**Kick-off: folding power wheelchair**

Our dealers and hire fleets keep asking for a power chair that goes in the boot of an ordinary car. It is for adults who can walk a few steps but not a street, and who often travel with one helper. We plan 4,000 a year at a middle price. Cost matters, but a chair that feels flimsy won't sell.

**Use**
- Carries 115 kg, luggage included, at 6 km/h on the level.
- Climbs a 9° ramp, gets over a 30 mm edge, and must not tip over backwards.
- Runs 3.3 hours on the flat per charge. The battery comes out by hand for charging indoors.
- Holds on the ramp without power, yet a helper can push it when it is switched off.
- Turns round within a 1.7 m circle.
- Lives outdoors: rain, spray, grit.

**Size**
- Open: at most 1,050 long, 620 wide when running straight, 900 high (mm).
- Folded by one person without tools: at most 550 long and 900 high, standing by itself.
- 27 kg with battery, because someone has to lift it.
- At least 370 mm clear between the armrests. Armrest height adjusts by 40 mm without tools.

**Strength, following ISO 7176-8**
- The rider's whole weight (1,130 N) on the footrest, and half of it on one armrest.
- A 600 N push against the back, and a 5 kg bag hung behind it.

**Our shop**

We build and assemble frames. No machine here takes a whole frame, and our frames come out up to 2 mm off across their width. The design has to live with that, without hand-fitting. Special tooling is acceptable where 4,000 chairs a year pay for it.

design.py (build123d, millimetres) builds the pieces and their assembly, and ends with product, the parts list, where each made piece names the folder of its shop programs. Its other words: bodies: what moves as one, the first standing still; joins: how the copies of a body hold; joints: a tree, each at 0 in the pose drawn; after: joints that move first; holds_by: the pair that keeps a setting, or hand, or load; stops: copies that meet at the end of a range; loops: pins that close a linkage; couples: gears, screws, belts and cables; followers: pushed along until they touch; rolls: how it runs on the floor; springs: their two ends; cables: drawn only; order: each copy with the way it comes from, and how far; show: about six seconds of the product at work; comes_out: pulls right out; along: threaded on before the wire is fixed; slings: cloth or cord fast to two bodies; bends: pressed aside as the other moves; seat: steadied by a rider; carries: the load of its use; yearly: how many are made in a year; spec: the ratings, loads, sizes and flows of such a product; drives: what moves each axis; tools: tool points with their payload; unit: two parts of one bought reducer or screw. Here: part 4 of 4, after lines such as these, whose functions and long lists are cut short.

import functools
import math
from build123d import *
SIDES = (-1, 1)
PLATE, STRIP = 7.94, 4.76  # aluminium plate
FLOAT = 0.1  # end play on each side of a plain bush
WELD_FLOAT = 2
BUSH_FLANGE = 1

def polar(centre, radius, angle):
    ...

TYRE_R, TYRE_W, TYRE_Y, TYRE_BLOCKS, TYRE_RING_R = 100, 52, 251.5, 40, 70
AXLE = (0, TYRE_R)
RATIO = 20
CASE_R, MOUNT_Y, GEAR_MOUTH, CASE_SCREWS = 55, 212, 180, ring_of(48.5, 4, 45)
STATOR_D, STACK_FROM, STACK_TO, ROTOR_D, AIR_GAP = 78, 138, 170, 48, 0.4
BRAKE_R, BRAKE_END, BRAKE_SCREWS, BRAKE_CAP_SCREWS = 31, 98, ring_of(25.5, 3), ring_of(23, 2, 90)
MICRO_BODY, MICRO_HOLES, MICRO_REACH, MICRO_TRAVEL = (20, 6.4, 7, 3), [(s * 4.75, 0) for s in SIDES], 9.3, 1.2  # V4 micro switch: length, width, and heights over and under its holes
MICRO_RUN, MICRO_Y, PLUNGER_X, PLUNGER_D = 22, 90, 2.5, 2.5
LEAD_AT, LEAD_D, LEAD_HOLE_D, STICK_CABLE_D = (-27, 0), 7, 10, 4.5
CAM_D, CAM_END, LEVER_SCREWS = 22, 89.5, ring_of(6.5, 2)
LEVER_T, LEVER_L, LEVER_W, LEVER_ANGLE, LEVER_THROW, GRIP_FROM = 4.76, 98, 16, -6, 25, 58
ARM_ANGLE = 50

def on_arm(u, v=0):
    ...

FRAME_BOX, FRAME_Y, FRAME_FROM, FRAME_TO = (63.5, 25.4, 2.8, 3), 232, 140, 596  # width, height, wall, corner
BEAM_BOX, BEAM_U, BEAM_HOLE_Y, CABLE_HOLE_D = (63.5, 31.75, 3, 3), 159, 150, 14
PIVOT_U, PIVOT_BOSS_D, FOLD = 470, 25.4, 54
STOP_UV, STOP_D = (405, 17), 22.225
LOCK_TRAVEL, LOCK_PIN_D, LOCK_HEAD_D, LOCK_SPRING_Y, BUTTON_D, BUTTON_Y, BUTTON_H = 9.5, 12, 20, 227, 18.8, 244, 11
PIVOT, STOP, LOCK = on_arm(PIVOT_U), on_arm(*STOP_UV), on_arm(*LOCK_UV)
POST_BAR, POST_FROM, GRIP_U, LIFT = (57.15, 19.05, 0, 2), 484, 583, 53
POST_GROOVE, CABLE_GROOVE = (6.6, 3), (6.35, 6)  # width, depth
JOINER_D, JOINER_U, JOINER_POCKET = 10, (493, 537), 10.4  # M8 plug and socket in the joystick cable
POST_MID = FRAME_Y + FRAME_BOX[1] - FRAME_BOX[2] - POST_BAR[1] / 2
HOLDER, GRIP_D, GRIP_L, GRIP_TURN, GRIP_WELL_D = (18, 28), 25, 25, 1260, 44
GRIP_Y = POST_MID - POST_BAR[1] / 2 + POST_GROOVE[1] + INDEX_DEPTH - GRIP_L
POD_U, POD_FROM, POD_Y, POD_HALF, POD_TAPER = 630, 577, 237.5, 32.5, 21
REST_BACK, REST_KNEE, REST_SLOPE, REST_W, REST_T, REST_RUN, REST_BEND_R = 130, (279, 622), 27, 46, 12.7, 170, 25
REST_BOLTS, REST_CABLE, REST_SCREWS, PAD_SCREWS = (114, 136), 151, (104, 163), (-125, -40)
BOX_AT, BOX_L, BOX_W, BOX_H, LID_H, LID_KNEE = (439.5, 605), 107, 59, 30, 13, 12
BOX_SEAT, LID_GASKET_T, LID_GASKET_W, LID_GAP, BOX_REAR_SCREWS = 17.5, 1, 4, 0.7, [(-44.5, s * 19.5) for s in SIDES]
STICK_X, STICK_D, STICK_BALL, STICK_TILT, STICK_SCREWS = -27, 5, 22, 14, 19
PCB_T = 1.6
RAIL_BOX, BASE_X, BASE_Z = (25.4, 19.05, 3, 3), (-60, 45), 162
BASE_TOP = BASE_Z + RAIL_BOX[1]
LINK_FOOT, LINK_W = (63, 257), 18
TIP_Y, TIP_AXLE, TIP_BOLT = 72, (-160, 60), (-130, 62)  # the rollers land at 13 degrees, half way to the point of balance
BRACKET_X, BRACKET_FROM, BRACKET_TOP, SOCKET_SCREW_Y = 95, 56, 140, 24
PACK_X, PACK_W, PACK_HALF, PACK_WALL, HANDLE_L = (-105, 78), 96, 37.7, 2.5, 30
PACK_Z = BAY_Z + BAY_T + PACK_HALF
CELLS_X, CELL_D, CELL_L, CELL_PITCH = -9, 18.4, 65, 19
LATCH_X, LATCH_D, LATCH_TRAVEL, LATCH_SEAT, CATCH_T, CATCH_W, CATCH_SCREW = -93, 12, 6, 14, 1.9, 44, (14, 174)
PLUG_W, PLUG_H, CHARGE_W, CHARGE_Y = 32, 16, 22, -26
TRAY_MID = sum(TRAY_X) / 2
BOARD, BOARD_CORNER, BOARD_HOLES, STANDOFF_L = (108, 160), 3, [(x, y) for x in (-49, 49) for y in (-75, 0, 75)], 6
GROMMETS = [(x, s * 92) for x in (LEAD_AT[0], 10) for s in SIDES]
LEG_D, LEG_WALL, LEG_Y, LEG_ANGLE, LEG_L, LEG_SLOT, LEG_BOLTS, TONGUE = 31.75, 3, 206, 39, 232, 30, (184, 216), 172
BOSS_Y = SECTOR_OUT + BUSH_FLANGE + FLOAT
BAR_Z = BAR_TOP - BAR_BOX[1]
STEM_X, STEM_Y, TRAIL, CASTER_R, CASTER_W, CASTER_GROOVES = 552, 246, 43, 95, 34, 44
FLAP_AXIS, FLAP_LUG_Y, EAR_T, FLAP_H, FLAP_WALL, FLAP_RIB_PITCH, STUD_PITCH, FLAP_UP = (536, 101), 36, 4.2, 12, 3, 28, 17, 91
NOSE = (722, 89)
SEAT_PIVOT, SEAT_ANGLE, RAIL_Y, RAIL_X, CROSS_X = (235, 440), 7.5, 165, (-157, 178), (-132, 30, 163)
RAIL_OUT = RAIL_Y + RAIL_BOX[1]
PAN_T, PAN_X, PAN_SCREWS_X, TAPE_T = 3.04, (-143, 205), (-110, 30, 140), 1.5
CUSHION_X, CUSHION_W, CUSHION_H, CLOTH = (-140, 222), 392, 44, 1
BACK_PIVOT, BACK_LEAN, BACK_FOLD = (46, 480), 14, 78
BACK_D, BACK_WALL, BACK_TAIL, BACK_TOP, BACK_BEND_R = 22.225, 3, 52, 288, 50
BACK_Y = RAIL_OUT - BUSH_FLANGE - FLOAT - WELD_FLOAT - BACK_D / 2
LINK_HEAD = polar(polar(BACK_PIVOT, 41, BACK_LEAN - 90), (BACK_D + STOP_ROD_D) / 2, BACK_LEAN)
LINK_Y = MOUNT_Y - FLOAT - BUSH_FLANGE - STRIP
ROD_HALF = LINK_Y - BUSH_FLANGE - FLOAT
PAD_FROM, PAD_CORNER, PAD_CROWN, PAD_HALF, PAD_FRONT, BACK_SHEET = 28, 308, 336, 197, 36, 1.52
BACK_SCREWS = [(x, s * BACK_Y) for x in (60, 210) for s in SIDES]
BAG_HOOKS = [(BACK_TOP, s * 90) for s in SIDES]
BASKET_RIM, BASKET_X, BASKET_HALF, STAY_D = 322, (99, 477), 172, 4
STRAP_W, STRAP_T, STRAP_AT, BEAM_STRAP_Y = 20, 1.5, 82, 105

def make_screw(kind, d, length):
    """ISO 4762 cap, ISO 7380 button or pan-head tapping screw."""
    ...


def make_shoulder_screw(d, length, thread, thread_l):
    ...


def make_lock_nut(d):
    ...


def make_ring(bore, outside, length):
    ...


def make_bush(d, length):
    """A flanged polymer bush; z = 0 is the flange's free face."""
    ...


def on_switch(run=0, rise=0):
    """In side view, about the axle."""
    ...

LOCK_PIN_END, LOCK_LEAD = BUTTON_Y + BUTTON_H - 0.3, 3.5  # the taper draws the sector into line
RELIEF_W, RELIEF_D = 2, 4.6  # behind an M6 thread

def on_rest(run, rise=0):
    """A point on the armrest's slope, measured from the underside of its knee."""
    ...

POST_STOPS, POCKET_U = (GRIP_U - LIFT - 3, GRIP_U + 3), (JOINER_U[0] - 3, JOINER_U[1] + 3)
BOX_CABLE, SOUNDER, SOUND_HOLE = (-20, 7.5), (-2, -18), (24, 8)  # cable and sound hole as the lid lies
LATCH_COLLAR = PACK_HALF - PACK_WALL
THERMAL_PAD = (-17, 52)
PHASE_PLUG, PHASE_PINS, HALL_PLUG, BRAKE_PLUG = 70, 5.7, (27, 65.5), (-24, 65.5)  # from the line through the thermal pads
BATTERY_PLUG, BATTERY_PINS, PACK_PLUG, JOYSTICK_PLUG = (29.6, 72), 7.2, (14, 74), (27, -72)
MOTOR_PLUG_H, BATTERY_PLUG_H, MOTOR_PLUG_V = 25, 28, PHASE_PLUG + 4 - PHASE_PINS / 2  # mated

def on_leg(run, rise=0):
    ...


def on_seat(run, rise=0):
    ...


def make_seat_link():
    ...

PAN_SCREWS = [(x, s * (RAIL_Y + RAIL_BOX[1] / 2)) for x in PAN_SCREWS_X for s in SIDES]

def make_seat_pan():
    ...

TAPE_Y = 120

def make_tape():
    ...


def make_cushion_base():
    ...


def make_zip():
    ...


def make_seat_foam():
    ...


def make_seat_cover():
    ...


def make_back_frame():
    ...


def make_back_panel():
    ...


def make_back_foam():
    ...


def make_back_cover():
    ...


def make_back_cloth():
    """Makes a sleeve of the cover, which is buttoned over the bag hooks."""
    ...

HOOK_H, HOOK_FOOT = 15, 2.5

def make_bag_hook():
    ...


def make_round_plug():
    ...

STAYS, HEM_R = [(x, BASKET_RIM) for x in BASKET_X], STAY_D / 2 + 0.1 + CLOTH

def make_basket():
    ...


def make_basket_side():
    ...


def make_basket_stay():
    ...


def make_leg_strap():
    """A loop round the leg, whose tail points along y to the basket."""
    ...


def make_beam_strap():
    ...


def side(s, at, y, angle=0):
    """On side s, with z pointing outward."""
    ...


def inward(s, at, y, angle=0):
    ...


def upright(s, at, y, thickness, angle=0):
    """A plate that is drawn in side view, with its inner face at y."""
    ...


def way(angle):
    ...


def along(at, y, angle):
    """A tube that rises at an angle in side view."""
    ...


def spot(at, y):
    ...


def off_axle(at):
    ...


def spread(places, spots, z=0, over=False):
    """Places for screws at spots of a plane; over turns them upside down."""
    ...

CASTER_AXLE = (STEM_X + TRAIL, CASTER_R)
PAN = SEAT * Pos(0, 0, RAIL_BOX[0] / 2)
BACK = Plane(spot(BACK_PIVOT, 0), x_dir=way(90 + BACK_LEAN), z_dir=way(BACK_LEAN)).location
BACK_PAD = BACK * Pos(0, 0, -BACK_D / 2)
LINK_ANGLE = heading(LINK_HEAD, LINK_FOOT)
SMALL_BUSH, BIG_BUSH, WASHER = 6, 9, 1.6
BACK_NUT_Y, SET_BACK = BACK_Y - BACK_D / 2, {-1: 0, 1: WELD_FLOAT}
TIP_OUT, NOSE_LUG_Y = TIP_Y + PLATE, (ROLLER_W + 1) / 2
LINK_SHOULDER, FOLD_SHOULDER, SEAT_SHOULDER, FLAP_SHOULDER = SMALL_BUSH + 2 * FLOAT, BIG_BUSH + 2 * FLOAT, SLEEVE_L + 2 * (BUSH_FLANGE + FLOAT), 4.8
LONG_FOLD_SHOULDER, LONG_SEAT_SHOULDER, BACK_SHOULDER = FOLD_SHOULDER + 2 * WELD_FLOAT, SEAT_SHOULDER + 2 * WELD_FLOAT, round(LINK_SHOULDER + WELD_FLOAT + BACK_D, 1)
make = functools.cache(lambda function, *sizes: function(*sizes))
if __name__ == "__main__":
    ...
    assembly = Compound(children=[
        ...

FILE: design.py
        *[upright(s, LINK_FOOT, LINK_Y, STRIP, LINK_ANGLE) * make(make_seat_link) for s in SIDES],  # Seat link
        *[place(s, at, y) * make(make_bush, 10, SMALL_BUSH) for place, at, y in ((inward, LINK_FOOT, MOUNT_Y - FLOAT), (side, LINK_HEAD, ROD_HALF + FLOAT)) for s in SIDES],  # Link bush
        *[place(s, at, y) * make(make_shoulder_screw, 10, LINK_SHOULDER, 8, 8) for place, at, y in ((inward, LINK_FOOT, MOUNT_Y - LINK_SHOULDER), (side, LINK_HEAD, ROD_HALF + LINK_SHOULDER)) for s in SIDES],  # Link pivot screw
        PAN * make_seat_pan(),  # Seat pan-1
        *[at * make(make_screw, "tapping", 4.2, 13) for at in spread([PAN], PAN_SCREWS, PAN_T)],  # Pan screw
        *[PAN * Pos(0, s * TAPE_Y, PAN_T) * make(make_tape) for s in SIDES],  # Hook-and-loop tape
        PAN * Pos(0, 0, PAN_T + TAPE_T) * make_cushion_base(),  # Cushion base-1
        PAN * Pos(0, 0, PAN_T + TAPE_T) * make_zip(),  # Cushion zip-1
        PAN * Pos(0, 0, PAN_T + TAPE_T + CLOTH) * make_seat_foam(),  # Seat foam-1
        PAN * Pos(0, 0, PAN_T + TAPE_T + CLOTH) * make_seat_cover(),  # Seat cover-1
        BACK * make_back_frame(),  # Back frame-1
        *[BACK * Pos(-BACK_TAIL, s * BACK_Y, 0) * Rot(0, -90, 0) * make(make_round_plug) for s in SIDES],  # Back tube plug
        *[side(s, BACK_PIVOT, RAIL_OUT - BUSH_FLANGE) * make(make_bush, 10, SMALL_BUSH) for s in SIDES],  # Back bush
        side(-1, BACK_PIVOT, BACK_Y + BACK_D / 2) * make_ring(10.5, 20, WELD_FLOAT),  # Back washer-1
        *[side(s, BACK_PIVOT, BACK_NUT_Y + BACK_SHOULDER) * make(make_shoulder_screw, 10, BACK_SHOULDER, 8, 12) for s in SIDES],  # Back pivot screw
        *[inward(s, BACK_PIVOT, BACK_NUT_Y) * make(make_lock_nut, 8) for s in SIDES],  # Back pivot nut
        BACK_PAD * Pos(0, 0, -BACK_SHEET) * make_back_panel(),  # Back panel-1
        *[at * make(make_screw, "tapping", 4.2, 13) for at in spread([BACK_PAD], BACK_SCREWS, -BACK_SHEET, True)],  # Back panel screw
        *[at * make(make_bag_hook) for at in spread([BACK_PAD], BAG_HOOKS, -BACK_SHEET - HOOK_H)],  # Bag hook
        *[at * make(make_screw, "tapping", 4.2, 13) for at in spread([BACK_PAD], BAG_HOOKS, -BACK_SHEET - HOOK_FOOT, True)],  # Bag hook screw
        BACK_PAD * make_back_foam(),  # Back foam-1
        BACK_PAD * make_back_cover(),  # Back cover-1
        BACK_PAD * Pos(0, 0, -BACK_SHEET - CLOTH) * make_back_cloth(),  # Back cloth-1

        upright(-1, (0, 0), 0, 0) * make_basket(),  # Basket-1
        *[upright(s, (0, 0), BASKET_HALF, CLOTH) * make(make_basket_side) for s in SIDES],  # Basket side
        *[side(-1, at, 0) * make(make_basket_stay) for at in STAYS],  # Basket stay
        *[along(on_leg(STRAP_AT), s * LEG_Y, 180 - LEG_ANGLE) * Rot(0, 0, 90 - 90 * s) * make(make_leg_strap) for s in SIDES],  # Leg strap
        *[side(-1, on_arm(BEAM_U), s * BEAM_STRAP_Y, ARM_ANGLE - 90) * make(make_beam_strap) for s in SIDES],  # Beam strap
    ])


# The product

def of(name, *numbers):
    return [f"{name}-{n}" for n in numbers or (1,)]


def every(name, count=2):
    return of(name, *range(1, count + 1))


def at_side(k, *names):
    """The copies of side k (1 right, 2 left); (name, n) gives the side's n copies that follow each other."""
    return [copy for name in names for copy in (of(name, k) if isinstance(name, str) else of(name[0], *range((k - 1) * name[1] + 1, k * name[1] + 1)))]


def made(material, finish, *names, **more):
    return {name: {"folder": name.lower().replace(" ", "_").replace("-", "_"), "material": material, "finish": finish, **more} for name in names}


def bought(what, *names, **more):
    return {name: {"bought": what, **more} for name in names}


def thread(d, pitch, start, end, male=False):
    return {"male": male, "d": d, "pitch": pitch, "from": list(start), "to": list(end)}


def tapped(d, pitch, spots, z0, z1):
    return [thread(d, pitch, (*at, z0), (*at, z1)) for at in spots]


def shoulder_screw(d, length, size, pitch, thread_l, *names):
    return bought(f"low-head shoulder screw {d} x {length:g}, M{size}, stainless, thread lock", *names, material="stainless steel 304", finish="stainless steel",
                  threads=[thread(size, pitch, (0, 0, -length), (0, 0, -length - thread_l), True)])


def put(copies, start=None, travel=40, **more):
    return {"put": [copies] if isinstance(copies, str) else copies, **({"from": start, "travel": travel} if start else {}), **more}


def pair(name, start, travel=40):
    return put(every(name), start, travel)


def each_side(step):
    return [item for k, s in enumerate(SIDES, 1) for item in step(k, [0, s, 0], [0, -s, 0])]


def bearing(name, n):
    return [f"{name} bearing inner ring-{n}", f"{name} bearing outer ring-{n}"]


def lead(d, *stations):
    return {"d": d, "finish": "black rubber", "through": [list(station) for station in stations]}


HAND = {1: "right", 2: "left"}
UP, DOWN, FORE, AFT, LEFT, RIGHT = [0, 0, 1], [0, 0, -1], [1, 0, 0], [-1, 0, 0], [0, 1, 0], [0, -1, 0]
UP_ARM, DOWN_ARM, SEAT_UP, BEHIND = way(ARM_ANGLE), way(ARM_ANGLE + 180), way(SEAT_ANGLE + 90), way(BACK_LEAN + 180)
BLACK, GLOSS, PLASTIC = "#1d1d1f paint", "#111113 paint", "#242426 plastic"
REDUCER = f"two-stage planetary reducer {RATIO}:1, 80 mm, 45 N m peak"
MOTOR = f"frameless brushless motor {STATOR_D} x {STACK_TO - STACK_FROM}, 24 V 200 W, 0.8 N m rated, 2.2 N m peak, with three Hall sensors as encoder"
BRAKE = "spring-applied brake 24 V 8 W, 2 N m, with detented hand release"
MICRO_SWITCH = "sealed micro switch V4, IP67, normally open, 30 V 0.1 A, with leads"
JOYSTICK = "two-axis Hall joystick 3.3 V, spring-centred, knurled shaft end"
TYRE = "pneumatic tyre 200 x 50, ETRTO 50-94, with inner tube and bent valve, 40 psi"
STEM_BALLS = "flanged ball bearing F6903-2RS, 17 x 30 x 7, static rating 2.6 kN"
TRAY_GROMMETS = every("Grommet", 3) + of("Joystick cable grommet")
BOARD_TOP = BASE_TOP + STANDOFF_L + PCB_T
CABLE_V, CABLE_Y, UNDER_BEAM = (CABLE_GROOVE[1] - POST_BAR[0]) / 2, -POST_MID, BASE_Z - 12
MICRO_MID = MICRO_Y - MICRO_BODY[1] / 2
JOINER_V = (JOINER_POCKET - POST_BAR[0]) / 2
CABLE_WAVES = ((STOP_UV[0], CABLE_V), (340, 25), (275, -25), (215, 16), (BEAM_U + 15, 0))  # 60 of slack for the armrest's travel


def drive_steps(k, out, back):
    """The motor is built on the bench, where the sun gear is pressed home against the shaft's free end."""
    return [
        {"group": f"bearing plate {k}", "steps": [put(f"Bearing plate-{k}"), put(bearing("Rotor", k + 2), back)]},
        {"group": f"motor case {k}", "steps": [put(f"Motor case-{k}"), put(bearing("Rotor", k), out, 60), put(f"Lead seal-{k}", out, 60), put(f"Motor stator-{k}", out, 60)]},
        {"group": f"motor {k}", "steps": [put(f"Rotor shaft-{k}"), put(f"Motor rotor-{k}", out, 60), put(f"@bearing plate {k}", out), put(f"Reducer sun gear-{k}", out), put(f"@motor case {k}", back, 75)]},
        {"group": f"drive {k}", "steps": [
            put(f"Gear case-{k}"), put(bearing("Output", k), back, 50), put(f"Output shaft-{k}", back, 100), put(f"Shaft spacer-{k}", out, 60), put(bearing("Output", k + 2), out, 50),
            put(f"Shaft spacer-{k + 2}", out), put(f"Shaft seal-{k}", out), put(at_side(k, "Reducer ring gear", "Reducer planet carrier"), back), put(f"@motor {k}", back), put(at_side(k, ("Case screw", 4)), back, 75),
            put(at_side(k, "Brake", "Brake disc", "Brake release cam"), back), put(at_side(k, ("Brake screw", 3)), back), put(f"Brake gasket-{k}", back), put(f"Cam seal-{k}", back),
            put(f"Brake cap-{k}", back), put(at_side(k, ("Brake cap screw", 2)), back), put(f"Lead seal-{k + 2}", back),
            put(f"Brake lever-{k}", back), put(at_side(k, ("Lever screw", 2)), back), put(f"Lever grip-{k}", way(LEVER_ANGLE), 50),
            put(at_side(k, "Freewheel switch", "Switch plunger"), way(LEVER_ANGLE + 90)), put(at_side(k, ("Switch screw", 2)), back), put(f"Wheel key-{k}", FORE, 60)]},
        # The motor passes low under the anti-tip arm, and rises to the axle once only the shaft stands in the motor plate
        put(f"@drive {k}", path=[[42 * c for c in back], [0, 0, -8], [18 * c for c in back], [0, 0, -200]]), put(at_side(k, ("Drive screw", 4)), out, 80)]


def wheel_steps(k, out, back):
    return [
        {"group": f"rim {k}", "steps": [put(f"Inner rim-{k}"), put(f"Wheel hub-{k}", back)]},
        {"group": f"wheel {k}", "steps": [put(at_side(k, "Rear tyre", "Inner tube")), put(f"@rim {k}", back, 60), put(f"Outer rim-{k}", out), put(at_side(k, ("Rim screw", 5)), out)]},
        put(f"@wheel {k}", out, 60), put(f"Hub washer-{k}", out), put(f"Hub screw-{k}", out), put(f"Wheel cap-{k}", out)]


def caster_steps(k, out, back):
    return [
        {"group": f"caster wheel {k}", "steps": [put(f"Caster wheel-{k}"), put(f"Front tyre-{k}", out), put(bearing("Wheel", k), out),
                                                 put(f"Axle spacer-{k}", back), put(bearing("Wheel", k + 2), back), put(f"Fork spacer-{k}", out), put(f"Fork spacer-{k + 2}", back)]},
        {"group": f"caster {k}", "steps": [put(f"Caster fork-{k}"), put(f"Caster stem-{k}", UP), put(f"@caster wheel {k}", DOWN, 150), put(f"Caster axle-{k}", out, 70), put(f"Axle nut-{k}", back)]}]


def armrest_steps(k, out, back):
    return [
        {"group": f"armrest {k}", "steps": [put(f"Armrest post-{k}"), put(f"Armrest frame-{k}", way(90 - REST_SLOPE)), put(at_side(k, ("Armrest bolt", 2)), way(90 - REST_SLOPE)),
                                            put(f"Armrest pad-{k}", UP), put(at_side(k, ("Pad screw", 2)), DOWN), *[put("Cable joiner-1", way(ARM_ANGLE - 90))] * (k == 1)]},
        put(f"@armrest {k}", UP_ARM, 130), put(f"Grip screw-{k}", back, 60)]


def cover_steps(k, out, back):
    inner, outer = (("Inner joystick cover-1", "Outer joystick cover-1"), ("Inner hand rest-1", "Outer hand rest-1"))[k - 1]
    return [
        put(f"Outer cover-{k}", out, 60), put(at_side(k, ("Cover screw", 6)), out), put(f"Colour panel-{k}", out), *[put("@control box", UP, 70), pair("Mount screw", out)] * (k == 1),
        put(inner, back, 70), put(at_side(k, ("Armrest screw", 2)), back), put(outer, out, 60), put(at_side(k, ("Pod screw", 3)), back, 70)]


def side_joins(k):
    pairs = {
        "weld": [("Motor plate", "Cross beam-1"), ("Arm frame", "Cross beam-1"), ("Motor plate", "Rear base beam-1"), ("Motor plate", "Front base beam-1"), ("Anti-tip arm", "Rear base beam-1"),
                 ("Anti-tip arm", "Front base beam-1"), ("Pivot boss", "Arm frame"), ("Stop boss", "Arm frame"), ("Holder plate", "Arm frame"),
                 ("Head tube", "Caster bar-1"), ("Leg gusset", "Caster bar-1"), ("Leg", "Caster bar-1"), ("Leg", "Leg gusset"), ("Leg cuff", "Leg"), ("Leg cuff", "Caster bar-1"), ("Leg cuff", "Leg gusset"),
                 ("Leg sector", "Leg"), ("Drop tube", "Caster bar-1"), ("Drop tube", "Heel bar-1"), ("Footplate lug", "Heel bar-1"), ("Roller lug", "Footrest frame-1"),
                 ("Caster stem", "Caster fork"),
                 *[("Seat rail", tube) for tube in every("Seat cross tube", 3)], ("Seat sleeve", "Seat rail"), ("Back hinge plate", "Seat rail"), ("Back hinge plate", "Back stop rod-1")],
        # Ring gear and stator are shrunk in with retaining compound, grommets snap into their holes, and air holds the rear tyre against its flanges
        "press": [("Output bearing outer ring", "Gear case"), (f"Output bearing outer ring-{k + 2}", "Gear case"), ("Output bearing inner ring", "Output shaft"), (f"Output bearing inner ring-{k + 2}", "Output shaft"),
                  ("Shaft seal", "Gear case"), ("Reducer ring gear", "Gear case"), ("Reducer planet carrier", "Output shaft"), ("Reducer sun gear", "Rotor shaft"), ("Brake disc", "Rotor shaft"), ("Motor rotor", "Rotor shaft"),
                  ("Motor stator", "Motor case"), ("Lead seal", "Motor case"), (f"Lead seal-{k + 2}", "Brake cap"), ("Rotor bearing outer ring", "Motor case"), (f"Rotor bearing outer ring-{k + 2}", "Bearing plate"), ("Rotor bearing inner ring", "Rotor shaft"),
                  (f"Rotor bearing inner ring-{k + 2}", "Rotor shaft"), ("Lever grip", "Brake lever"), ("Cable bush", "Arm frame"), (f"Cable bush-{k + 2}", "Cross beam-1"), ("Leg plug", "Leg"), (f"Leg plug-{k + 2}", "Leg"),
                  ("Wheel hub", "Inner rim"), ("Rear tyre", "Inner rim"), ("Heel bar plug", "Heel bar-1"), ("Fold bush", "Leg sector"),
                  ("Stem bearing outer ring", "Head tube"), (f"Stem bearing outer ring-{k + 2}", "Head tube"), ("Head cap", "Head tube"), ("Front tyre", "Caster wheel"),
                  ("Wheel bearing outer ring", "Caster wheel"), (f"Wheel bearing outer ring-{k + 2}", "Caster wheel"), ("Rail plug", "Seat rail"), (f"Rail plug-{k + 2}", "Seat rail"),
                  ("Seat bush", "Seat sleeve"), (f"Seat bush-{k + 2}", "Seat sleeve"), ("Link bush", "Seat link"), (f"Link bush-{k + 2}", "Seat link"), ("Back bush", "Back hinge plate"), ("Back tube plug", "Back frame-1")],
        "snap": [("Wheel cap", "Inner rim"), ("Colour panel", "Outer cover")],
        "glue": [("Thermal pad", "Controller tray-1"), ("Hook-and-loop tape", "Seat pan-1"), ("Cell pad", ("Battery bottom-1", "Battery top-1")[k - 1])],  # self-adhesive
        "solder": [("Motor connector", "Motor controller board-1")],
        "tie": [("Leg strap", "Leg"), ("Beam strap", "Cross beam-1")],
        "sew": [("Beam strap", "Basket-1"), ("Basket side", "Basket-1"), ("Leg strap", "Basket side"), ("Hook-and-loop tape", "Cushion base-1")]}  # the cushion peels off between the tape's two halves
    return [[*(name if name[-1].isdigit() else f"{name}-{k}" for name in both), how] for how, joined in pairs.items() for both in joined]


def side_bodies(k):
    return {
        f"{HAND[k]} wheel": at_side(k, "Output shaft", "Output bearing inner ring", "Shaft spacer", "Reducer planet carrier", "Wheel key", "Wheel hub", "Inner rim", "Outer rim", "Rear tyre", "Inner tube", ("Rim screw", 5), "Hub washer", "Hub screw", "Wheel cap")
        + at_side(k + 2, "Output bearing inner ring", "Shaft spacer"),
        f"{HAND[k]} rotor": at_side(k, "Rotor shaft", "Motor rotor", "Reducer sun gear", "Brake disc", "Rotor bearing inner ring") + of("Rotor bearing inner ring", k + 2),
        f"{HAND[k]} brake lever": at_side(k, "Brake lever", "Brake release cam", "Lever grip", ("Lever screw", 2)),
        f"{HAND[k]} switch plunger": of("Switch plunger", k),
        f"{HAND[k]} anti-tip roller": of("Anti-tip roller", k),
        f"{HAND[k]} grip screw": of("Grip screw", k),
        f"{HAND[k]} armrest": at_side(k, "Armrest post", "Armrest frame", ("Armrest bolt", 2), "Armrest pad", ("Pad screw", 2), ("Armrest screw", 2), ("Pod screw", 3)) + (
            at_side(1, "Outer joystick cover", "Inner joystick cover", "Control box", "Control lid", "Joystick board", "Keypad", "Display window", "Joystick base", "Joystick boot", ("Joystick screw", 2), ("Lid screw", 6),
                    "Lid gasket", "Lid grommet", "Sound membrane", "Control mount", ("Control box screw", 4), ("Mount screw", 2), "Cable joiner")
            if k == 1 else at_side(1, "Outer hand rest", "Inner hand rest")),
        f"{HAND[k]} fork": at_side(k, "Caster fork", "Caster stem", "Stem spacer", "Stem washer", "Stem screw", "Axle spacer", "Caster axle", "Axle nut")
        + [copy for n in (k, k + 2) for copy in at_side(n, "Stem bearing inner ring", "Wheel bearing inner ring", "Fork spacer")],
        f"{HAND[k]} caster wheel": at_side(k, "Front tyre", "Caster wheel") + of("Wheel bearing outer ring", k, k + 2),
        f"{HAND[k]} link": of("Seat link", k) + of("Link bush", k, k + 2)}


def hinge(name, on, moves, at, axis=LEFT, **more):
    return {"name": name, "type": "hinge", "on": on, "moves": moves, "at": at, "axis": axis, **more}


def side_joints(k, out, back):
    hand, s = HAND[k], out[1]
    return [
        hinge(f"{hand} wheel", "rear frame", f"{hand} wheel", spot(AXLE, s * TYRE_Y)),
        hinge(f"{hand} rotor", "rear frame", f"{hand} rotor", spot(AXLE, s * STACK_TO)),
        hinge(f"{hand} brake lever", "rear frame", f"{hand} brake lever", spot(AXLE, s * BRAKE_END), range=[0, LEVER_THROW], holds_by=at_side(k, "Brake release cam", "Brake")),
        {"name": f"{hand} freewheel switch", "type": "slide", "on": "rear frame", "moves": f"{hand} switch plunger", "at": spot(off_axle(on_switch(PLUNGER_X, -MICRO_BODY[2])), s * MICRO_MID),
         "axis": way(LEVER_ANGLE - 90), "range": [0, MICRO_TRAVEL]},
        hinge(f"{hand} anti-tip roller", "rear frame", f"{hand} anti-tip roller", spot(TIP_AXLE, s * (TIP_OUT + NOSE_LUG_Y))),
        {"name": f"{hand} armrest height", "type": "slide", "on": "rear frame", "moves": f"{hand} armrest", "at": spot(on_arm(GRIP_U), s * POST_MID), "axis": UP_ARM, "range": [0, LIFT],
         "after": {f"{hand} grip screw": GRIP_TURN}, "holds_by": at_side(k, "Grip screw", "Armrest post")},
        {"name": f"{hand} grip screw", "type": "screw", "on": "rear frame", "moves": f"{hand} grip screw", "at": spot(on_arm(GRIP_U), s * GRIP_Y), "axis": back, "pitch": 1, "range": [0, GRIP_TURN]},
        hinge(f"{hand} swivel", "front frame", f"{hand} fork", [STEM_X, s * STEM_Y, BAR_Z], UP),
        hinge(f"{hand} caster wheel", f"{hand} fork", f"{hand} caster wheel", spot(CASTER_AXLE, s * STEM_Y)),
        hinge(f"{hand} link", "rear frame", f"{hand} link", spot(LINK_FOOT, s * (LINK_Y + STRIP / 2)))]


def through_tray(x, s):
    """A lead's sheath ends just above its grommet."""
    return [("rear frame", [x, s * GROMMETS[1][1], z], UP) for z in (BASE_TOP - 4, BASE_TOP + 6)]


def motor_lead(s):
    """Out of the brake cap, then in an S under the anti-tip arm and up to the tray, in bends of three diameters."""
    r = 3 * LEAD_D
    step = GROMMETS[1][1] - (BRAKE_END - r)
    swing = math.degrees(math.acos(1 - step / (2 * r)))
    run, rise = polar((0, 0), r, swing)
    stations = [(STACK_FROM - 4, 0, 180), (BRAKE_END, 0, 180), (BRAKE_END - r, r, 90), (BRAKE_END - run, r + rise, 90 - swing), (GROMMETS[1][1], r + 2 * rise, 90)]
    return lead(LEAD_D, *(("rear frame", [LEAD_AT[0], s * y, TYRE_R + z], [0, s * way(angle)[0], way(angle)[2]]) for y, z, angle in stations), *through_tray(LEAD_AT[0], s))


def wire(d, x, pad, plug=0):
    """A lead's core, from the sheath's end over to its plug on the motor controller; plug: the height of one that is drawn."""
    start, end = [x, math.copysign(GROMMETS[1][1], pad[1])], [TRAY_MID + pad[0], pad[1]]
    top = [(a + b) / 2 for a, b in zip(start, end)]
    across = [(b - a) / math.dist(start, end) for a, b in zip(start, end)]
    return lead(d, ("rear frame", [*start, BASE_TOP + 6], UP), ("rear frame", [*top, BOARD_TOP + max(plug + 11, 20)], [*across, 0]), ("rear frame", [*end, BOARD_TOP + plug], DOWN))


product = {
    "name": "Folding power wheelchair",
    "yearly": 4000,
    "pieces": {
        **made("aluminium 6061-T6", BLACK, "Cross beam", "Arm frame", "Motor plate", "Rear base beam", "Front base beam", "Anti-tip arm", "Pivot boss", "Stop boss", "Lock housing", "Holder plate", "Seat link", "Seat pan"),
        **made("aluminium 6061-T6", "black anodised aluminium", "Armrest post"),
        **made("aluminium 6061-T6", "black anodised aluminium", "Release button", threads=tapped(6, 1, [(0, 0)], 0, BUTTON_H)),
        **made("aluminium 6061-T6", GLOSS, "Caster bar", "Head tube", "Leg gusset", "Leg", "Leg cuff", "Leg sector", "Drop tube", "Heel bar", "Footrest frame", "Footplate lug", "Roller lug",
               "Seat rail", "Seat cross tube", "Seat sleeve", "Back hinge plate", "Back stop rod", "Back frame"),
        **made("aluminium 5052-H32", BLACK, "Armrest frame", "Back panel"),
        **made("aluminium 5052-H32", "aluminium", "Battery frame", "Connector bracket", "Controller tray"),
        **made("aluminium A380", "aluminium", "Gear case", "Bearing plate"),
        **made("aluminium A380", BLACK, "Motor case", "Inner rim", "Outer rim"),
        **made("alloy steel 42CrMo4", "blackened steel", "Output shaft", "Rotor shaft"),
        **made("steel C45", "blackened steel", "Wheel hub"),
        **made("stainless steel 303", "stainless steel", "Shaft spacer", "Roller sleeve", "Stem spacer", "Axle spacer", "Fork spacer", "Leg spacer"),
        **made("alloy steel 42CrMo4", "#c0281e paint", "Lock pin", threads=[thread(6, 1, (0, 0, BUTTON_Y + RELIEF_W), (0, 0, LOCK_PIN_END), True)]),  # the button goes on with thread lock
        **made("structural steel S355", BLACK, "Caster stem", "Caster fork", "Brake lever", "Pedal", "Control mount"),
        **made("mild steel S235", "zinc steel", "Battery lock bracket"),
        **made("stainless steel 304", "stainless steel", "Lock spring", "Latch spring"),
        **made("PC-ABS", PLASTIC, "Outer cover", "Right inner cover", "Left inner cover", "Outer joystick cover", "Inner joystick cover", "Outer hand rest", "Inner hand rest",
               "Control box", "Control lid", "Top cover", "Brake cap"),
        **made("PC-ABS V0", PLASTIC, "Battery top", "Battery bottom"),
        **made("ASA", "#f2f2ee plastic", "Colour panel"),
        **made("PP", PLASTIC, "Wheel cap", "Joystick knob"),
        **made("PA6-GF30", PLASTIC, "Footplate", "Caster wheel"),
        **made("acetal (POM)", "#3a3a3d plastic", "Bag hook"),
        **made("aluminium 6061-T6", "aluminium", "Battery latch"),
        **made("TPE", "#1b1b1c rubber", "Armrest pad", "Head cap", "Leg plug"),
        **made("silicone", "#38383b rubber", "Keypad"),
        **made("rubber EPDM", "black rubber", "Joystick boot"),
        **made("PC", "clear", "Display window"),
        **made("foam", "dark grey foam", "Seat foam", "Back foam", "Cover gasket", "Brake gasket", "Lid gasket", "Cell pad"),
        **made("fabric", "#22252a fabric", "Seat cover", "Cushion base", "Back cover", "Back cloth"),  # the covers are stretch knit
        **made("fabric", "#161617 fabric", "Basket", "Basket side"),
        **made("FR4", "green", "Motor controller board", "Joystick board"),

        **bought(MOTOR, "Motor stator", material="electrical steel M270-35A", finish="copper", grams=770),
        **bought(MOTOR, "Motor rotor", material="steel", finish="steel", grams=355),
        **bought(REDUCER, "Reducer ring gear", material="steel", finish="steel", grams=220),
        **bought(REDUCER, "Reducer planet carrier", material="steel", finish="steel", grams=330),
        **bought(REDUCER, "Reducer sun gear", material="steel", finish="steel", grams=15),
        **bought(BRAKE, "Brake", material="steel", finish="zinc steel", grams=330, threads=tapped(3, 0.5, BRAKE_CAP_SCREWS, BRAKE_END, BRAKE_END + 7)),
        **bought(BRAKE, "Brake disc", material="steel", finish="steel", grams=25),
        **bought(BRAKE, "Brake release cam", material="steel", finish="blackened steel", grams=40, threads=tapped(4, 0.7, LEVER_SCREWS, CAM_END, CAM_END + 9)),
        **bought(MICRO_SWITCH, "Freewheel switch", material="PBT-GF30", finish="black plastic", grams=3),
        **bought(MICRO_SWITCH, "Switch plunger", material="acetal (POM)", finish="white plastic", grams=0.1),
        **bought("radial shaft seal 22 x 35 x 7, NBR", "Shaft seal", material="rubber NBR", finish="black rubber", grams=6),
        **bought("parallel key DIN 6885 B 5 x 5 x 16", "Wheel key", material="steel C45", finish="steel", grams=3),
        **bought("vinyl lever grip 16 x 5 x 40", "Lever grip", material="TPE", finish="#1b1b1c rubber", grams=5),
        **bought(TYRE, "Rear tyre", material="rubber NR", finish="#2e2d2c rubber", grams=400),
        **bought(TYRE, "Inner tube", material="rubber NR", finish="black rubber", grams=70),
        **bought("solid polyurethane tyre 190 x 34, V base", "Front tyre", material="rubber", finish="#343436 rubber", grams=310),

        **bought("polyurethane roller 50 x 20, plain bore 10", "Anti-tip roller", "Nose roller", material="PA6", finish="#55555a plastic", grams=32),
        **bought("lithium-ion cell block 7S4P of 18650 cells, 25.3 V 14 Ah, 40 A peak, with protection board, 50 A fuse and thermistor", "Cell block", material="steel", finish="#3f7fb5 plastic", grams=1860),
        **bought("battery blade connector 60 A, 3 poles, pack side", "Battery plug", material="PA6-GF30 V0", finish="black plastic", grams=18),
        **bought("battery blade connector 60 A, 3 poles, frame side", "Battery socket", material="PA6-GF30 V0", finish="black plastic", grams=35, threads=tapped(4, 0.7, [(s * SOCKET_SCREW_Y, 0) for s in SIDES], 0, 10)),
        **bought("sealed charging socket 5 A, 3 poles, slide-in housing", "Charging socket", material="PA6-GF30 V0", finish="black plastic", grams=12),
        **bought(JOYSTICK, "Joystick base", material="PA6-GF30", finish="black plastic", grams=24),
        **bought(JOYSTICK, "Joystick stick", material="steel", finish="steel", grams=10),
        **bought("thermal gap pad 24 x 52 x 4, 3 W/mK", "Thermal pad", material="silicone", finish="#8fa3b8 rubber", grams=12),
        **bought("rubber cable seal for a 7 mm lead in a 10 mm hole", "Lead seal", material="rubber EPDM", finish="black rubber", grams=0.5),
        **bought("slit oval rubber grommet 30 x 20 for a 7 mm lead", "Grommet", material="rubber EPDM", finish="black rubber", grams=4),
        **bought("slit oval rubber grommet 30 x 20 for a 4.5 mm lead", "Joystick cable grommet", material="rubber EPDM", finish="black rubber", grams=4),
        **bought("slit rubber grommet for a 4.5 mm lead in an 11 mm hole", "Lid grommet", material="rubber EPDM", finish="black rubber", grams=1),
        **bought("self-adhesive vent membrane 9 mm, IP67, on a polyester carrier", "Battery vent", "Sound membrane", material="PET", finish="white plastic", grams=0.05),
        **bought("M8 in-line connector, 6 poles, 30 V 1.5 A, IP67, mated", "Cable joiner", material="PA6", finish="black plastic", grams=9),
        **bought("Molex Mega-Fit connector 2 x 3, 23 A a pin, header and receptacle", "Motor connector", material="PA6-GF30 V0", finish="black plastic", grams=12),
        **bought("XT60 connector 60 A, board plug and lead socket", "Battery connector", material="PA6", finish="#d9a916 plastic", grams=7),
        **bought("flanged nylon cable bush for a 14 mm hole", "Cable bush", material="PA6", finish="black plastic", grams=0.6),
        **bought("star grip screw 25 mm, M6 x 25, stainless stud", "Grip screw", material="stainless steel 304", finish="black plastic", grams=14, threads=[thread(6, 1, (0, 0, 0), (0, 0, -GRIP_L), True)]),
        **bought("flanged polymer plain bush 10 x 12 x 6", "Seat bush", "Link bush", material="acetal (POM)", finish="#4a4a4d plastic", grams=0.5),
        **bought("flanged steel-backed PTFE plain bush 10 x 12 x 6", "Back bush", material="steel", finish="zinc steel", grams=2.5),
        **bought("flanged polymer plain bush 12 x 14 x 9", "Fold bush", material="acetal (POM)", finish="#4a4a4d plastic", grams=0.8),
        **bought("ribbed tube plug 25.4 x 31.75", "Heel bar plug", material="LDPE", finish="black plastic", grams=3),
        **bought("ribbed tube plug 25.4 x 19", "Rail plug", material="LDPE", finish="black plastic", grams=2),
        **bought("ribbed tube plug, round 22.2", "Back tube plug", material="LDPE", finish="black plastic", grams=2),
        **bought("self-adhesive hook-and-loop tape 50 mm", "Hook-and-loop tape", material="fabric", finish="black fabric", grams=12),
        **bought("hook-and-loop webbing strap 20 mm", "Leg strap", "Beam strap", material="fabric", finish="#2c2c2e fabric", grams=5),
        **bought("coil zip 6 x 290", "Cushion zip", material="fabric", finish="black fabric", grams=5),
        **bought("fibreglass rod 4 x 344", "Basket stay", material="PA6-GF30", finish="white plastic", grams=8),
        **bought("mudguard washer 6.4 x 35 x 2", "Hub washer", material="steel", finish="zinc steel", grams=15),
        **bought("large washer ISO 7093, 8.4 x 24 x 2", "Stem washer", material="steel", finish="zinc steel", grams=6),
        **bought(STEM_BALLS, "Stem bearing inner ring", material="steel", finish="steel", grams=8),
        **bought(STEM_BALLS, "Stem bearing outer ring", material="steel", finish="steel", grams=12),
        **shoulder_screw(12, FOLD_SHOULDER, 10, 1.5, 16, "Fold pivot screw"),
        **shoulder_screw(12, LONG_FOLD_SHOULDER, 10, 1.5, 16, "Long fold pivot screw"),
        **shoulder_screw(10, SEAT_SHOULDER, 8, 1.25, 8, "Seat pivot screw"),
        **shoulder_screw(10, LONG_SEAT_SHOULDER, 8, 1.25, 8, "Long seat pivot screw"),
        **shoulder_screw(10, BACK_SHOULDER, 8, 1.25, 12, "Back pivot screw"),
        **shoulder_screw(10, LINK_SHOULDER, 8, 1.25, 8, "Link pivot screw"),
        **shoulder_screw(8, FLAP_SHOULDER, 6, 1, 8, "Footplate pivot screw"),
        **{name: piece for use, size in (("Output", 6003), ("Rotor", 6900), ("Wheel", 608))
           for name, piece in bought(f"BEARING {size}", f"{use} bearing inner ring", f"{use} bearing outer ring").items()},
        **bought("ISO4762 M6x20 thread lock", "Case screw"),
        **bought("ISO4762 M4x25 thread lock", "Brake screw"),
        **bought("ISO7380 M3x6", "Brake cap screw", "Board screw"),
        **bought("ISO7380 M4x10", "Socket screw", "Armrest screw"),
        **bought("ISO7380 M4x10 thread lock", "Lever screw", "Mount screw"),
        **bought("ISO7380 M6x12 thread lock", "Rim screw"),
        **bought("ISO7380 M6x16 thread lock", "Hub screw"),
        **bought("ISO7380 M6x20 thread lock", "Drive screw"),
        **bought("ISO7380 M6x20", "Pedal bolt"),
        **bought("ISO7380 M6x40", "Leg bolt", "Nose bolt"),
        **bought("ISO7380 M6x45", "Anti-tip bolt"),
        **bought("ISO7380 M8x16 thread lock", "Stem screw"),
        **bought("ISO7380 M8x25 thread lock", "Armrest bolt"),
        **bought("ISO7380 M8x60", "Caster axle"),
        **bought("TAPPING 2.2x13", "Switch screw"),
        **bought("TAPPING 2.9x9.5", "Joystick screw", "Lid screw", "Control box screw"),
        **bought("TAPPING 2.9x13", "Cover screw", "Pod screw"),
        **bought("TAPPING 2.9x19", "Pad screw"),
        **bought("TAPPING 4.2x13", "Battery frame screw", "Lock bracket screw", "Top cover screw", "Pan screw", "Back panel screw", "Bag hook screw"),
        **bought("ISO7040 M6", "Pedal nut", "Leg nut", "Nose nut"),
        **bought("ISO7040 M8", "Axle nut", "Back pivot nut"),
        **bought("ISO7089 M6", "Roller washer"),
        **bought("ISO7089 M10", "Back washer"),
        **bought("ORING 22x2", "Cam seal"),
        **bought("STANDOFF M3x6", "Standoff"),
    },
    "bodies": {
        "rear frame": ["Cross beam-1"],
        "front frame": at_side(1, "Caster bar", "Heel bar", "Footrest frame", "Nose bolt", "Nose nut", "Seat pivot screw", "Long seat pivot screw", ("Leg spacer", 8), ("Leg bolt", 4), ("Leg nut", 4), ("Leg plug", 4), ("Stem bearing outer ring", 4))
        + ["Roller sleeve-3", "Basket stay-2"]
        + [copy for name in ("Head tube", "Head cap", "Leg gusset", "Leg", "Leg cuff", "Leg sector", "Drop tube", "Heel bar plug", "Footplate lug", "Roller lug", "Footplate pivot screw", "Fold bush", "Leg strap") for copy in every(name)],
        "footplate": ["Footplate-1"],
        "nose roller": ["Nose roller-1"],
        "seat": at_side(1, "Back stop rod", "Seat pan", "Seat foam", "Seat cover", "Cushion base", "Cushion zip", ("Seat cross tube", 3), ("Rail plug", 4), ("Seat bush", 4), ("Pan screw", 6)) + of("Link pivot screw", 3, 4)
        + [copy for name in ("Seat rail", "Seat sleeve", "Back hinge plate", "Back bush", "Hook-and-loop tape") for copy in every(name)],
        "back": at_side(1, "Back frame", "Back panel", "Back foam", "Back cover", "Back cloth", "Back washer", ("Back panel screw", 4))
        + [copy for name in ("Back tube plug", "Back pivot screw", "Back pivot nut", "Bag hook", "Bag hook screw") for copy in every(name)],
        "lock pin": ["Lock pin-1", "Release button-1"],
        "stick": ["Joystick stick-1", "Joystick knob-1"],
        "battery": ["Battery bottom-1", "Battery top-1", "Cell block-1", "Battery plug-1", "Charging socket-1", "Latch spring-1", "Battery vent-1", *every("Cell pad")],
        "battery latch": ["Battery latch-1"],
        **side_bodies(1), **side_bodies(2),
    },
    "joins": [
        *side_joins(1), *side_joins(2),
        ["Lock housing-1", "Arm frame-1", "weld"], ["Footrest frame-1", "Heel bar-1", "weld"], ["Connector bracket-1", "Battery frame-1", "weld"],
        ["Battery top-1", "Battery bottom-1", "weld"],  # ultrasonically
        *[[copy, "Battery bottom-1", "glue"] for copy in ("Battery plug-1", "Charging socket-1", "Battery vent-1")],  # plug and socket are bedded in sealant
        ["Battery connector-1", "Motor controller board-1", "solder"], ["Lid grommet-1", "Control lid-1", "press"], ["Sound membrane-1", "Control lid-1", "glue"],
        ["Joystick knob-1", "Joystick stick-1", "press"],
        *[[copy, "Controller tray-1", "press"] for copy in every("Standoff", 6) + TRAY_GROMMETS],  # the standoffs clinch, the grommets snap in
        ["Display window-1", "Control box-1", "glue"], ["Joystick boot-1", "Control box-1", "glue"],
        ["Seat cover-1", "Cushion base-1", "sew"], ["Cushion zip-1", "Cushion base-1", "sew"], ["Back cover-1", "Back cloth-1", "sew"], ["Back foam-1", "Back panel-1", "glue"],
    ],
    "joints": [
        *each_side(side_joints),
        {"name": "fold lock", "type": "slide", "on": "rear frame", "moves": "lock pin", "at": spot(LOCK, -BOSS_Y), "axis": LEFT, "range": [0, LOCK_TRAVEL]},
        hinge("fold", "rear frame", "front frame", spot(PIVOT, 0), range=[0, FOLD], after={"fold lock": LOCK_TRAVEL}, holds_by=["Lock pin-1", "Leg sector-1"]),
        hinge("seat tilt", "front frame", "seat", spot(SEAT_PIVOT, 0)),
        hinge("back", "seat", "back", spot(BACK_PIVOT, 0), range=[0, BACK_FOLD]),
        hinge("footplate", "front frame", "footplate", spot(FLAP_AXIS, 0), RIGHT, range=[0, FLAP_UP]),
        hinge("nose roller", "front frame", "nose roller", spot(NOSE, 0)),
        {"name": "joystick", "type": "ball", "on": "right armrest", "moves": "stick", "at": [BOX_AT[0] + STICK_X, -POD_Y, BOX_AT[1] + STICK_BALL], "axis": UP,
         "range": [-STICK_TILT, STICK_TILT], "holds_by": ["Joystick stick-1", "Joystick base-1"]},
        {"name": "battery", "type": "slide", "on": "rear frame", "moves": "battery", "at": [0, 0, PACK_Z], "axis": AFT, "range": [0, 200], "comes_out": True,
         "after": {"battery latch": LATCH_TRAVEL}, "holds_by": ["Battery latch-1", "Battery lock bracket-1"]},
        {"name": "battery latch", "type": "slide", "on": "battery", "moves": "battery latch", "at": [LATCH_X, 0, PACK_Z], "axis": DOWN, "range": [0, LATCH_TRAVEL]},
    ],
    "stops": [
        {"joint": "fold", "at": 0, "between": ["Leg sector-1", "Stop boss-1"]},
        {"joint": "fold", "at": FOLD, "between": ["Leg sector-1", "Stop boss-1"]},
        {"joint": "back", "at": 0, "between": ["Back frame-1", "Back stop rod-1"]},
        {"joint": "footplate", "at": 0, "between": ["Footplate-1", "Footrest frame-1"]},
        {"joint": "footplate", "at": FLAP_UP, "between": ["Footplate-1", "Caster bar-1"]},
        {"joint": "fold lock", "at": 0, "between": ["Lock pin-1", "Lock housing-1"]},
        {"joint": "fold lock", "at": LOCK_TRAVEL, "between": ["Release button-1", "Lock housing-1"]},
        {"joint": "battery", "at": 0, "between": ["Battery plug-1", "Battery socket-1"]},
        {"joint": "battery latch", "at": 0, "between": ["Battery latch-1", "Battery top-1"]},
        {"joint": "battery latch", "at": LATCH_TRAVEL, "between": ["Battery latch-1", "Battery bottom-1"]},
        *[{"joint": f"{HAND[k]} armrest height", "at": at, "between": at_side(k, "Armrest post", "Grip screw")} for k in HAND for at in (0, LIFT)],
    ],
    "loops": [{"between": [f"{HAND[k]} link", "seat"], "at": spot(LINK_HEAD, s * (LINK_Y + STRIP / 2)), "axis": LEFT} for k, s in enumerate(SIDES, 1)],
    "couples": [{"follows": f"{HAND[k]} rotor", "drive": f"{HAND[k]} wheel", "ratio": RATIO, "between": at_side(k, "Reducer sun gear", "Reducer planet carrier"), "unit": True} for k in HAND],
    "followers": [{"joint": f"{HAND[k]} freewheel switch", "between": at_side(k, "Switch plunger", "Brake lever"), "toward": 1} for k in HAND],
    # 6 km/h on a 200 mm tyre is 955 degrees a second; the torques allow for a reducer of 90%
    "drives": [{"joint": f"{HAND[k]} wheel", "by": at_side(k, "Motor stator", "Motor rotor"), "rated": 14, "peak": 39, "speed": 955, "brake": True} for k in HAND],
    "tools": [{"on": "Seat pan-1", "at": spot(on_seat(20, RAIL_BOX[0] / 2 + PAN_T), 0), "payload_kg": 115}],
    "rolls": {"along": FORE, "wheels": [[f"{HAND[k]} {joint}", f"{tyre}-{k}"] for joint, tyre in (("wheel", "Rear tyre"), ("caster wheel", "Front tyre")) for k in HAND]},
    "slings": [[copy, "rear frame", "front frame"] for copy in ("Basket-1", *every("Basket side"))],
    "bends": [["Joystick boot-1", "Joystick stick-1"], ["Joystick boot-1", "Joystick knob-1"]],
    "springs": [
        {"copy": "Lock spring-1", "from": ["rear frame", spot(LOCK, -LOCK_SPRING_Y)], "to": ["lock pin", spot(LOCK, -BUTTON_Y)]},
        {"copy": "Latch spring-1", "from": ["battery", [LATCH_X, 0, PACK_Z + LATCH_SEAT - LATCH_COLLAR]], "to": ["battery latch", [LATCH_X, 0, PACK_Z + LATCH_COLLAR - 2]]},
    ],
    # Rails
    #   25.3 V, 40 A peak: cell block (protection board, fuse) > blade connector > battery lead > J1, fuse and main relay of the motor controller > bridges and brakes
    #   28.7 V, 2.4 A from the charger: charging socket > protection board > cells; the last tenth of the cells' charge is left free for braking downhill
    #   25.3 V, 0.1 A key loop: J8 > joystick cable > latching power switch > J8 > relay coil, precharge, and the converter's on input; switched off, the chair draws 0.2 mA
    #   12 V, 0.5 A: step-down converter on the controller > gate drivers, the 5 V regulator and the joystick cable
    #   5 V, 0.1 A: Hall sensors.  3.3 V, 0.15 A: one regulator on each board > processors, line drivers, joystick
    # Loads and inputs
    #   right and left motor, 12 A rated and 32 A peak in each winding, measured both ways: two three-phase bridges > J2, J3 > motor leads
    #   right and left brake, 0.33 A each: two low-side switches in series, the processor's and the watchdog's > J6, J7 > motor leads; without power the springs brake
    #   freewheel switches, shut while the levers are up: their leads run in the motor leads' sleeves > J6, J7; an open one stops the drives and sounds the horn
    #   Hall sensors, three a motor: motor leads > J4, J5 > timer inputs
    #   the pack's data line, which the charger's third pole holds low: data blade > battery lead > J9; without data the chair does not drive
    #   joystick with two opposed channels an axis, keys, charge display, horn and radio: joystick board > RS-485 pair in the joystick cable > J8
    #   power switch, which is the stop: it, a broken wire or a pulled plug opens the key loop, which drops the relay, the gate drivers and both brakes; so does a processor that stops pulsing the watchdog
    "cables": [
        *[motor_lead(s) for s in SIDES],
        *[lead(2.5, ("rear frame", spot(off_axle(on_switch(0, MICRO_BODY[3])), s * MICRO_MID), way(LEVER_ANGLE + 90)), ("rear frame", [0, s * MICRO_MID, TYRE_R + 36], AFT),
               ("rear frame", [LEAD_AT[0], s * GROMMETS[1][1], BASE_Z - 5], UP), *through_tray(LEAD_AT[0], s)) for s in SIDES],
        lead(LEAD_D, ("rear frame", [BRACKET_X - 8, 0, PACK_Z + 9], UP), ("rear frame", [BRACKET_X - 8, 22, UNDER_BEAM + 2], LEFT), ("rear frame", [BRACKET_X - 8, 68, UNDER_BEAM + 2], LEFT),
             ("rear frame", [BRACKET_X - 31, GROMMETS[3][1], UNDER_BEAM], AFT), ("rear frame", [GROMMETS[3][0] + 24, GROMMETS[3][1], UNDER_BEAM], AFT), *through_tray(GROMMETS[3][0], 1)),
        lead(4, ("battery", [CELLS_X + 55, -40, PACK_Z], FORE), ("battery", [PACK_X[1] - 9, -27, PACK_Z], LEFT), ("battery", [PACK_X[1] - 9, -PLUG_W / 2, PACK_Z], LEFT)),
        lead(2, ("right armrest", [BOX_AT[0] + STICK_X + 13, -POD_Y + 8, BOX_AT[1] + 6], FORE), ("right armrest", [BOX_AT[0] + 4, -POD_Y + 8, BOX_AT[1] + BOX_SEAT - PCB_T], UP)),
        lead(3, ("battery", [PACK_X[0] + 12, CHARGE_Y - 8, PACK_Z - CHARGE_W / 2], FORE), ("battery", [CELLS_X - 73, -38, PACK_Z - CHARGE_W / 2], FORE), ("battery", [CELLS_X - 55, -38, PACK_Z - CHARGE_W / 2], FORE)),
        lead(STICK_CABLE_D, ("right armrest", [BOX_AT[0] + 3, -POD_Y - BOX_CABLE[1], BOX_AT[1] + BOX_SEAT - PCB_T], DOWN), ("right armrest", [BOX_AT[0] - 9, -POD_Y - BOX_CABLE[1], BOX_AT[1] - 1], AFT),
             ("right armrest", [BOX_AT[0] + BOX_CABLE[0], -POD_Y - BOX_CABLE[1], BOX_AT[1] - LID_H + 1], DOWN), ("right armrest", spot(on_rest(REST_CABLE, REST_T / 2), CABLE_Y), way(-90 - REST_SLOPE)),
             *(("right armrest", spot(on_arm(*at), CABLE_Y), DOWN_ARM) for at in ((FRAME_TO, CABLE_V), (POCKET_U[1] + 3, CABLE_V), (JOINER_U[1], JOINER_V)))),
        lead(STICK_CABLE_D, *(("right armrest", spot(on_arm(*at), CABLE_Y), DOWN_ARM) for at in ((JOINER_U[0], JOINER_V), (POST_FROM + 3, CABLE_V))),
             *(("rear frame", spot(on_arm(*at), CABLE_Y), DOWN_ARM) for at in CABLE_WAVES), ("rear frame", spot(on_arm(BEAM_U), CABLE_Y + 15), LEFT), ("rear frame", spot(on_arm(BEAM_U), -BEAM_HOLE_Y - 15), LEFT),
             ("rear frame", spot(on_arm(BEAM_U - 15), -BEAM_HOLE_Y), DOWN_ARM), ("rear frame", [60, -135, UNDER_BEAM + 2], [-0.7, 0.6, -0.3]), ("rear frame", [GROMMETS[2][0] + 18, GROMMETS[2][1] - 8, UNDER_BEAM], [-0.85, 0.5, 0]),
             *through_tray(GROMMETS[2][0], -1)),
        *[wire(d, LEAD_AT[0], (THERMAL_PAD[0] + s * u, s * v), plug) for s in SIDES for d, u, v, plug in [*((2.5, k * PHASE_PINS, MOTOR_PLUG_V, MOTOR_PLUG_H) for k in (-1, 0, 1)), (3, *HALL_PLUG, 0), (3, *BRAKE_PLUG, 0)]],
        *[wire(3, GROMMETS[3][0], (BATTERY_PLUG[0] + s * BATTERY_PINS / 2, BATTERY_PLUG[1]), BATTERY_PLUG_H) for s in SIDES],
        wire(1.5, GROMMETS[3][0], PACK_PLUG), wire(3, GROMMETS[2][0], JOYSTICK_PLUG),
    ],
    "order": [
        put("Cross beam-1"), pair("Motor plate", AFT, 220), put(["Rear base beam-1", "Front base beam-1"], DOWN, 150), pair("Anti-tip arm", DOWN, 130),
        *each_side(lambda k, out, back: [put(f"Arm frame-{k}", out), put(at_side(k, "Pivot boss", "Stop boss"), out, 70), put(f"Holder plate-{k}", back)]),
        put("Lock housing-1", way(ARM_ANGLE - 90)),
        *each_side(lambda k, out, back: [put(f"Cable bush-{k}", path=[[8 * c for c in out], [40 * c for c in DOWN_ARM]]), put(f"Cable bush-{k + 2}", DOWN_ARM, 15)]),
        *each_side(drive_steps),
        {"group": "battery frame", "steps": [put("Battery frame-1"), put("Connector bracket-1", FORE, 60), put("Battery socket-1", UP, 70), pair("Socket screw", FORE)]},
        put("@battery frame", DOWN, 130), put(every("Battery frame screw", 4), DOWN, 130),
        {"group": "board", "steps": [put("Motor controller board-1"), put([*every("Motor connector"), "Battery connector-1"], UP)]},
        {"group": "controller", "steps": [put("Controller tray-1"), put(every("Standoff", 6), DOWN), put(TRAY_GROMMETS, UP), pair("Thermal pad", UP), put("@board", UP), put(every("Board screw", 6), UP)]},
        put("@controller", UP, 120), put("Cover gasket-1", UP, 120), put("Top cover-1", UP, 120), put(every("Top cover screw", 4), UP, 120),
        put("Pedal-1", DOWN, 80),
        *each_side(lambda k, out, back: [put(f"Pedal bolt-{k}", out), put(f"Pedal nut-{k + 2}", back, 30), put(f"Roller sleeve-{k}", out), put(f"Anti-tip roller-{k}", out),
                                         put(f"Roller washer-{k}", out), put(f"Anti-tip bolt-{k}", out, 60), put(f"Pedal nut-{k}", back, 30)]),
        *each_side(wheel_steps), put("Right inner cover-1", LEFT, 80), put("Left inner cover-1", RIGHT, 80), *each_side(caster_steps),
        {"group": "front", "steps": [
            put("Caster bar-1"), *each_side(lambda k, out, back: [put(f"Head tube-{k}", UP, 70)]), pair("Leg gusset", AFT), pair("Leg", UP), pair("Leg cuff", way(180 - LEG_ANGLE), 260),
            pair("Leg sector", way(180 - LEG_ANGLE), 80), pair("Drop tube", DOWN), put("Heel bar-1", DOWN),
            put("Footrest frame-1", FORE), pair("Footplate lug", UP, 60), pair("Roller lug", FORE),
            *each_side(lambda k, out, back: [
                put(at_side(k, ("Leg spacer", 2)), out, 20), put(at_side(k + 2, ("Leg spacer", 2)), back, 20), put(at_side(k, ("Leg bolt", 2)), out, 60), put(at_side(k, ("Leg nut", 2)), back),
                put(of("Leg plug", k, k + 2), way(180 - LEG_ANGLE), 12), put(f"Heel bar plug-{k}", out), put(f"Fold bush-{k}", out), put(bearing("Stem", k), DOWN), put(f"@caster {k}", DOWN, 80),
                put(f"Stem spacer-{k}", UP, 60), put(bearing("Stem", k + 2), UP), put(f"Stem washer-{k}", UP), put(f"Stem screw-{k}", UP), put(f"Head cap-{k}", UP)]),
            {"group": "nose roller", "steps": [put("Nose roller-1"), put("Roller sleeve-3", LEFT)]},
            put("@nose roller", FORE, 60), put("Nose bolt-1", RIGHT, 50), put("Nose nut-1", LEFT, 30), put("Footplate-1", UP, 60),
            *each_side(lambda k, out, back: [put(f"Footplate pivot screw-{k}", out, 25)])]},
        put("@front", path=[[0, 0, 14], [400, 0, 0]]),
        put("Fold pivot screw-1", LEFT, 60), put("Long fold pivot screw-1", RIGHT, 60),
        put("Lock pin-1", LEFT, 80), put("Lock spring-1", RIGHT, 70), put("Release button-1", RIGHT),
        {"group": "control box", "steps": [
            put("Control box-1"), put("Keypad-1", DOWN), put("Display window-1", UP), put(["Joystick base-1", "Joystick stick-1"], DOWN, 70), pair("Joystick screw", DOWN), put("Joystick board-1", DOWN),
            {"group": "lid", "steps": [put("Control lid-1"), put("Sound membrane-1", UP), put("Lid grommet-1", DOWN)]},
            put("Lid gasket-1", DOWN), put("@lid", DOWN), put(every("Lid screw", 6), DOWN, 50), put("Control mount-1", DOWN), put(every("Control box screw", 4), DOWN, 70),
            put("Joystick boot-1", UP), put("Joystick knob-1", UP)]},
        *each_side(armrest_steps), *each_side(cover_steps),
        {"group": "seat frame", "steps": [
            put(every("Seat cross tube", 3)), *each_side(lambda k, out, back: [put(f"Seat rail-{k}", out), put(f"Seat sleeve-{k}", out, 50), put(f"Back hinge plate-{k}", out)]), put("Back stop rod-1", LEFT, 420),
            *each_side(lambda k, out, back: [put(f"Seat bush-{k}", out), put(f"Seat bush-{k + 2}", back), put(f"Back bush-{k}", back)]),
            put(of("Rail plug", 1, 2), way(SEAT_ANGLE + 180), 60), put(of("Rail plug", 3, 4), way(SEAT_ANGLE))]},
        put("@seat frame", UP, 260), put("Seat pivot screw-1", LEFT, 70), put("Long seat pivot screw-1", RIGHT, 70),
        *each_side(lambda k, out, back: [
            {"group": f"link {k}", "steps": [put(f"Seat link-{k}"), put(f"Link bush-{k}", out), put(f"Link bush-{k + 2}", back)]},
            put(f"@link {k}", AFT, 150), put(f"Link pivot screw-{k}", back), put(f"Link pivot screw-{k + 2}", out, 80)]),
        # The basket comes sewn, with its stays and straps, and is strapped on as one
        put(every("Beam strap"), in_place="tied"), put("Basket-1", in_place="tied"), pair("Basket stay", LEFT, 460), put(every("Basket side"), in_place="tied"), put(every("Leg strap"), in_place="tied"),
        put("Seat pan-1", SEAT_UP, 250), put(every("Pan screw", 6), SEAT_UP, 250), pair("Hook-and-loop tape", SEAT_UP, 250),
        {"group": "seat cushion", "steps": [put("Seat foam-1"), put("Seat cover-1", SEAT_UP, 60), put("Cushion base-1", way(SEAT_ANGLE - 90)), put("Cushion zip-1", way(SEAT_ANGLE - 90))]},
        put("@seat cushion", SEAT_UP, 250),
        {"group": "back", "steps": [
            put("Back frame-1"), pair("Back tube plug", way(BACK_LEAN - 90)), put("Back panel-1", BEHIND), put(every("Back panel screw", 4), BEHIND),
            put("Back foam-1", way(BACK_LEAN), 60), put("Back cover-1", way(BACK_LEAN), 70), put("Back cloth-1", BEHIND), pair("Bag hook", BEHIND), pair("Bag hook screw", BEHIND)]},
        put("@back", BEHIND, 150), put("Back washer-1", BEHIND),
        *each_side(lambda k, out, back: [put(f"Back pivot screw-{k}", out, 100), put(f"Back pivot nut-{k}", back)]),
        {"group": "battery", "steps": [put("Battery bottom-1"), put(["Cell pad-1", "Battery vent-1"], UP), put("Cell block-1", UP, 90), put("Cell pad-2", UP), put("Battery plug-1", UP), put("Charging socket-1", UP),
                                       put("Latch spring-1", UP, 80), put("Battery latch-1", UP, 90), put("Battery top-1", UP, 60)]},
        # The lock bracket stays on in use: the battery slides in under its ramp, which pushes the latch down
        put("@battery", AFT, 270), put("Battery lock bracket-1", UP, 80), pair("Lock bracket screw", AFT, 120),
    ],
    "show": [
        {"move": {"joystick.tilt": STICK_TILT}, "seconds": 0.3},
        {"move": {"roll": 600}, "seconds": 1.6},
        {"move": {"joystick.tilt": 0, "right grip screw": GRIP_TURN, "left grip screw": GRIP_TURN}, "seconds": 0.3},
        {"move": {"right swivel": 180, "left swivel": -180, "right armrest height": LIFT, "left armrest height": LIFT}, "seconds": 0.8},
        {"move": {"right swivel": 0, "left swivel": 0, "right armrest height": 0, "left armrest height": 0, "back": BACK_FOLD, "footplate": FLAP_UP, "fold lock": LOCK_TRAVEL,
                  "right brake lever": LEVER_THROW, "left brake lever": LEVER_THROW}, "seconds": 1},
        {"move": {"back": 0, "footplate": 0, "fold lock": 0, "right grip screw": 0, "left grip screw": 0, "right brake lever": 0, "left brake lever": 0}, "seconds": 0.8},
        {"move": {"joystick.tilt": -STICK_TILT, "roll": 0}, "seconds": 1.2},
    ],
    "carries": [{"on": ["Seat pan-1"], "newtons": 1130}],
    "seat": "Seat pan-1",
    "spec": {"size": [935, 555, 800], "grams": 26700, "volts": 25.3, "watts": 76, "run_hours": 3.3, "use": "vehicle, outdoor",
             # The rider's weight on the footplate and half of it on an armrest (ISO 7176-8), a push against the back, and a bag of 5 kg
             "loads": [{"on": "Footplate-1", "newtons": 1130}, {"on": "Armrest frame-1", "newtons": 565}, {"on": "Back frame-1", "newtons": 600, "way": BEHIND}, {"on": "Bag hook-1", "newtons": 49}]},
}
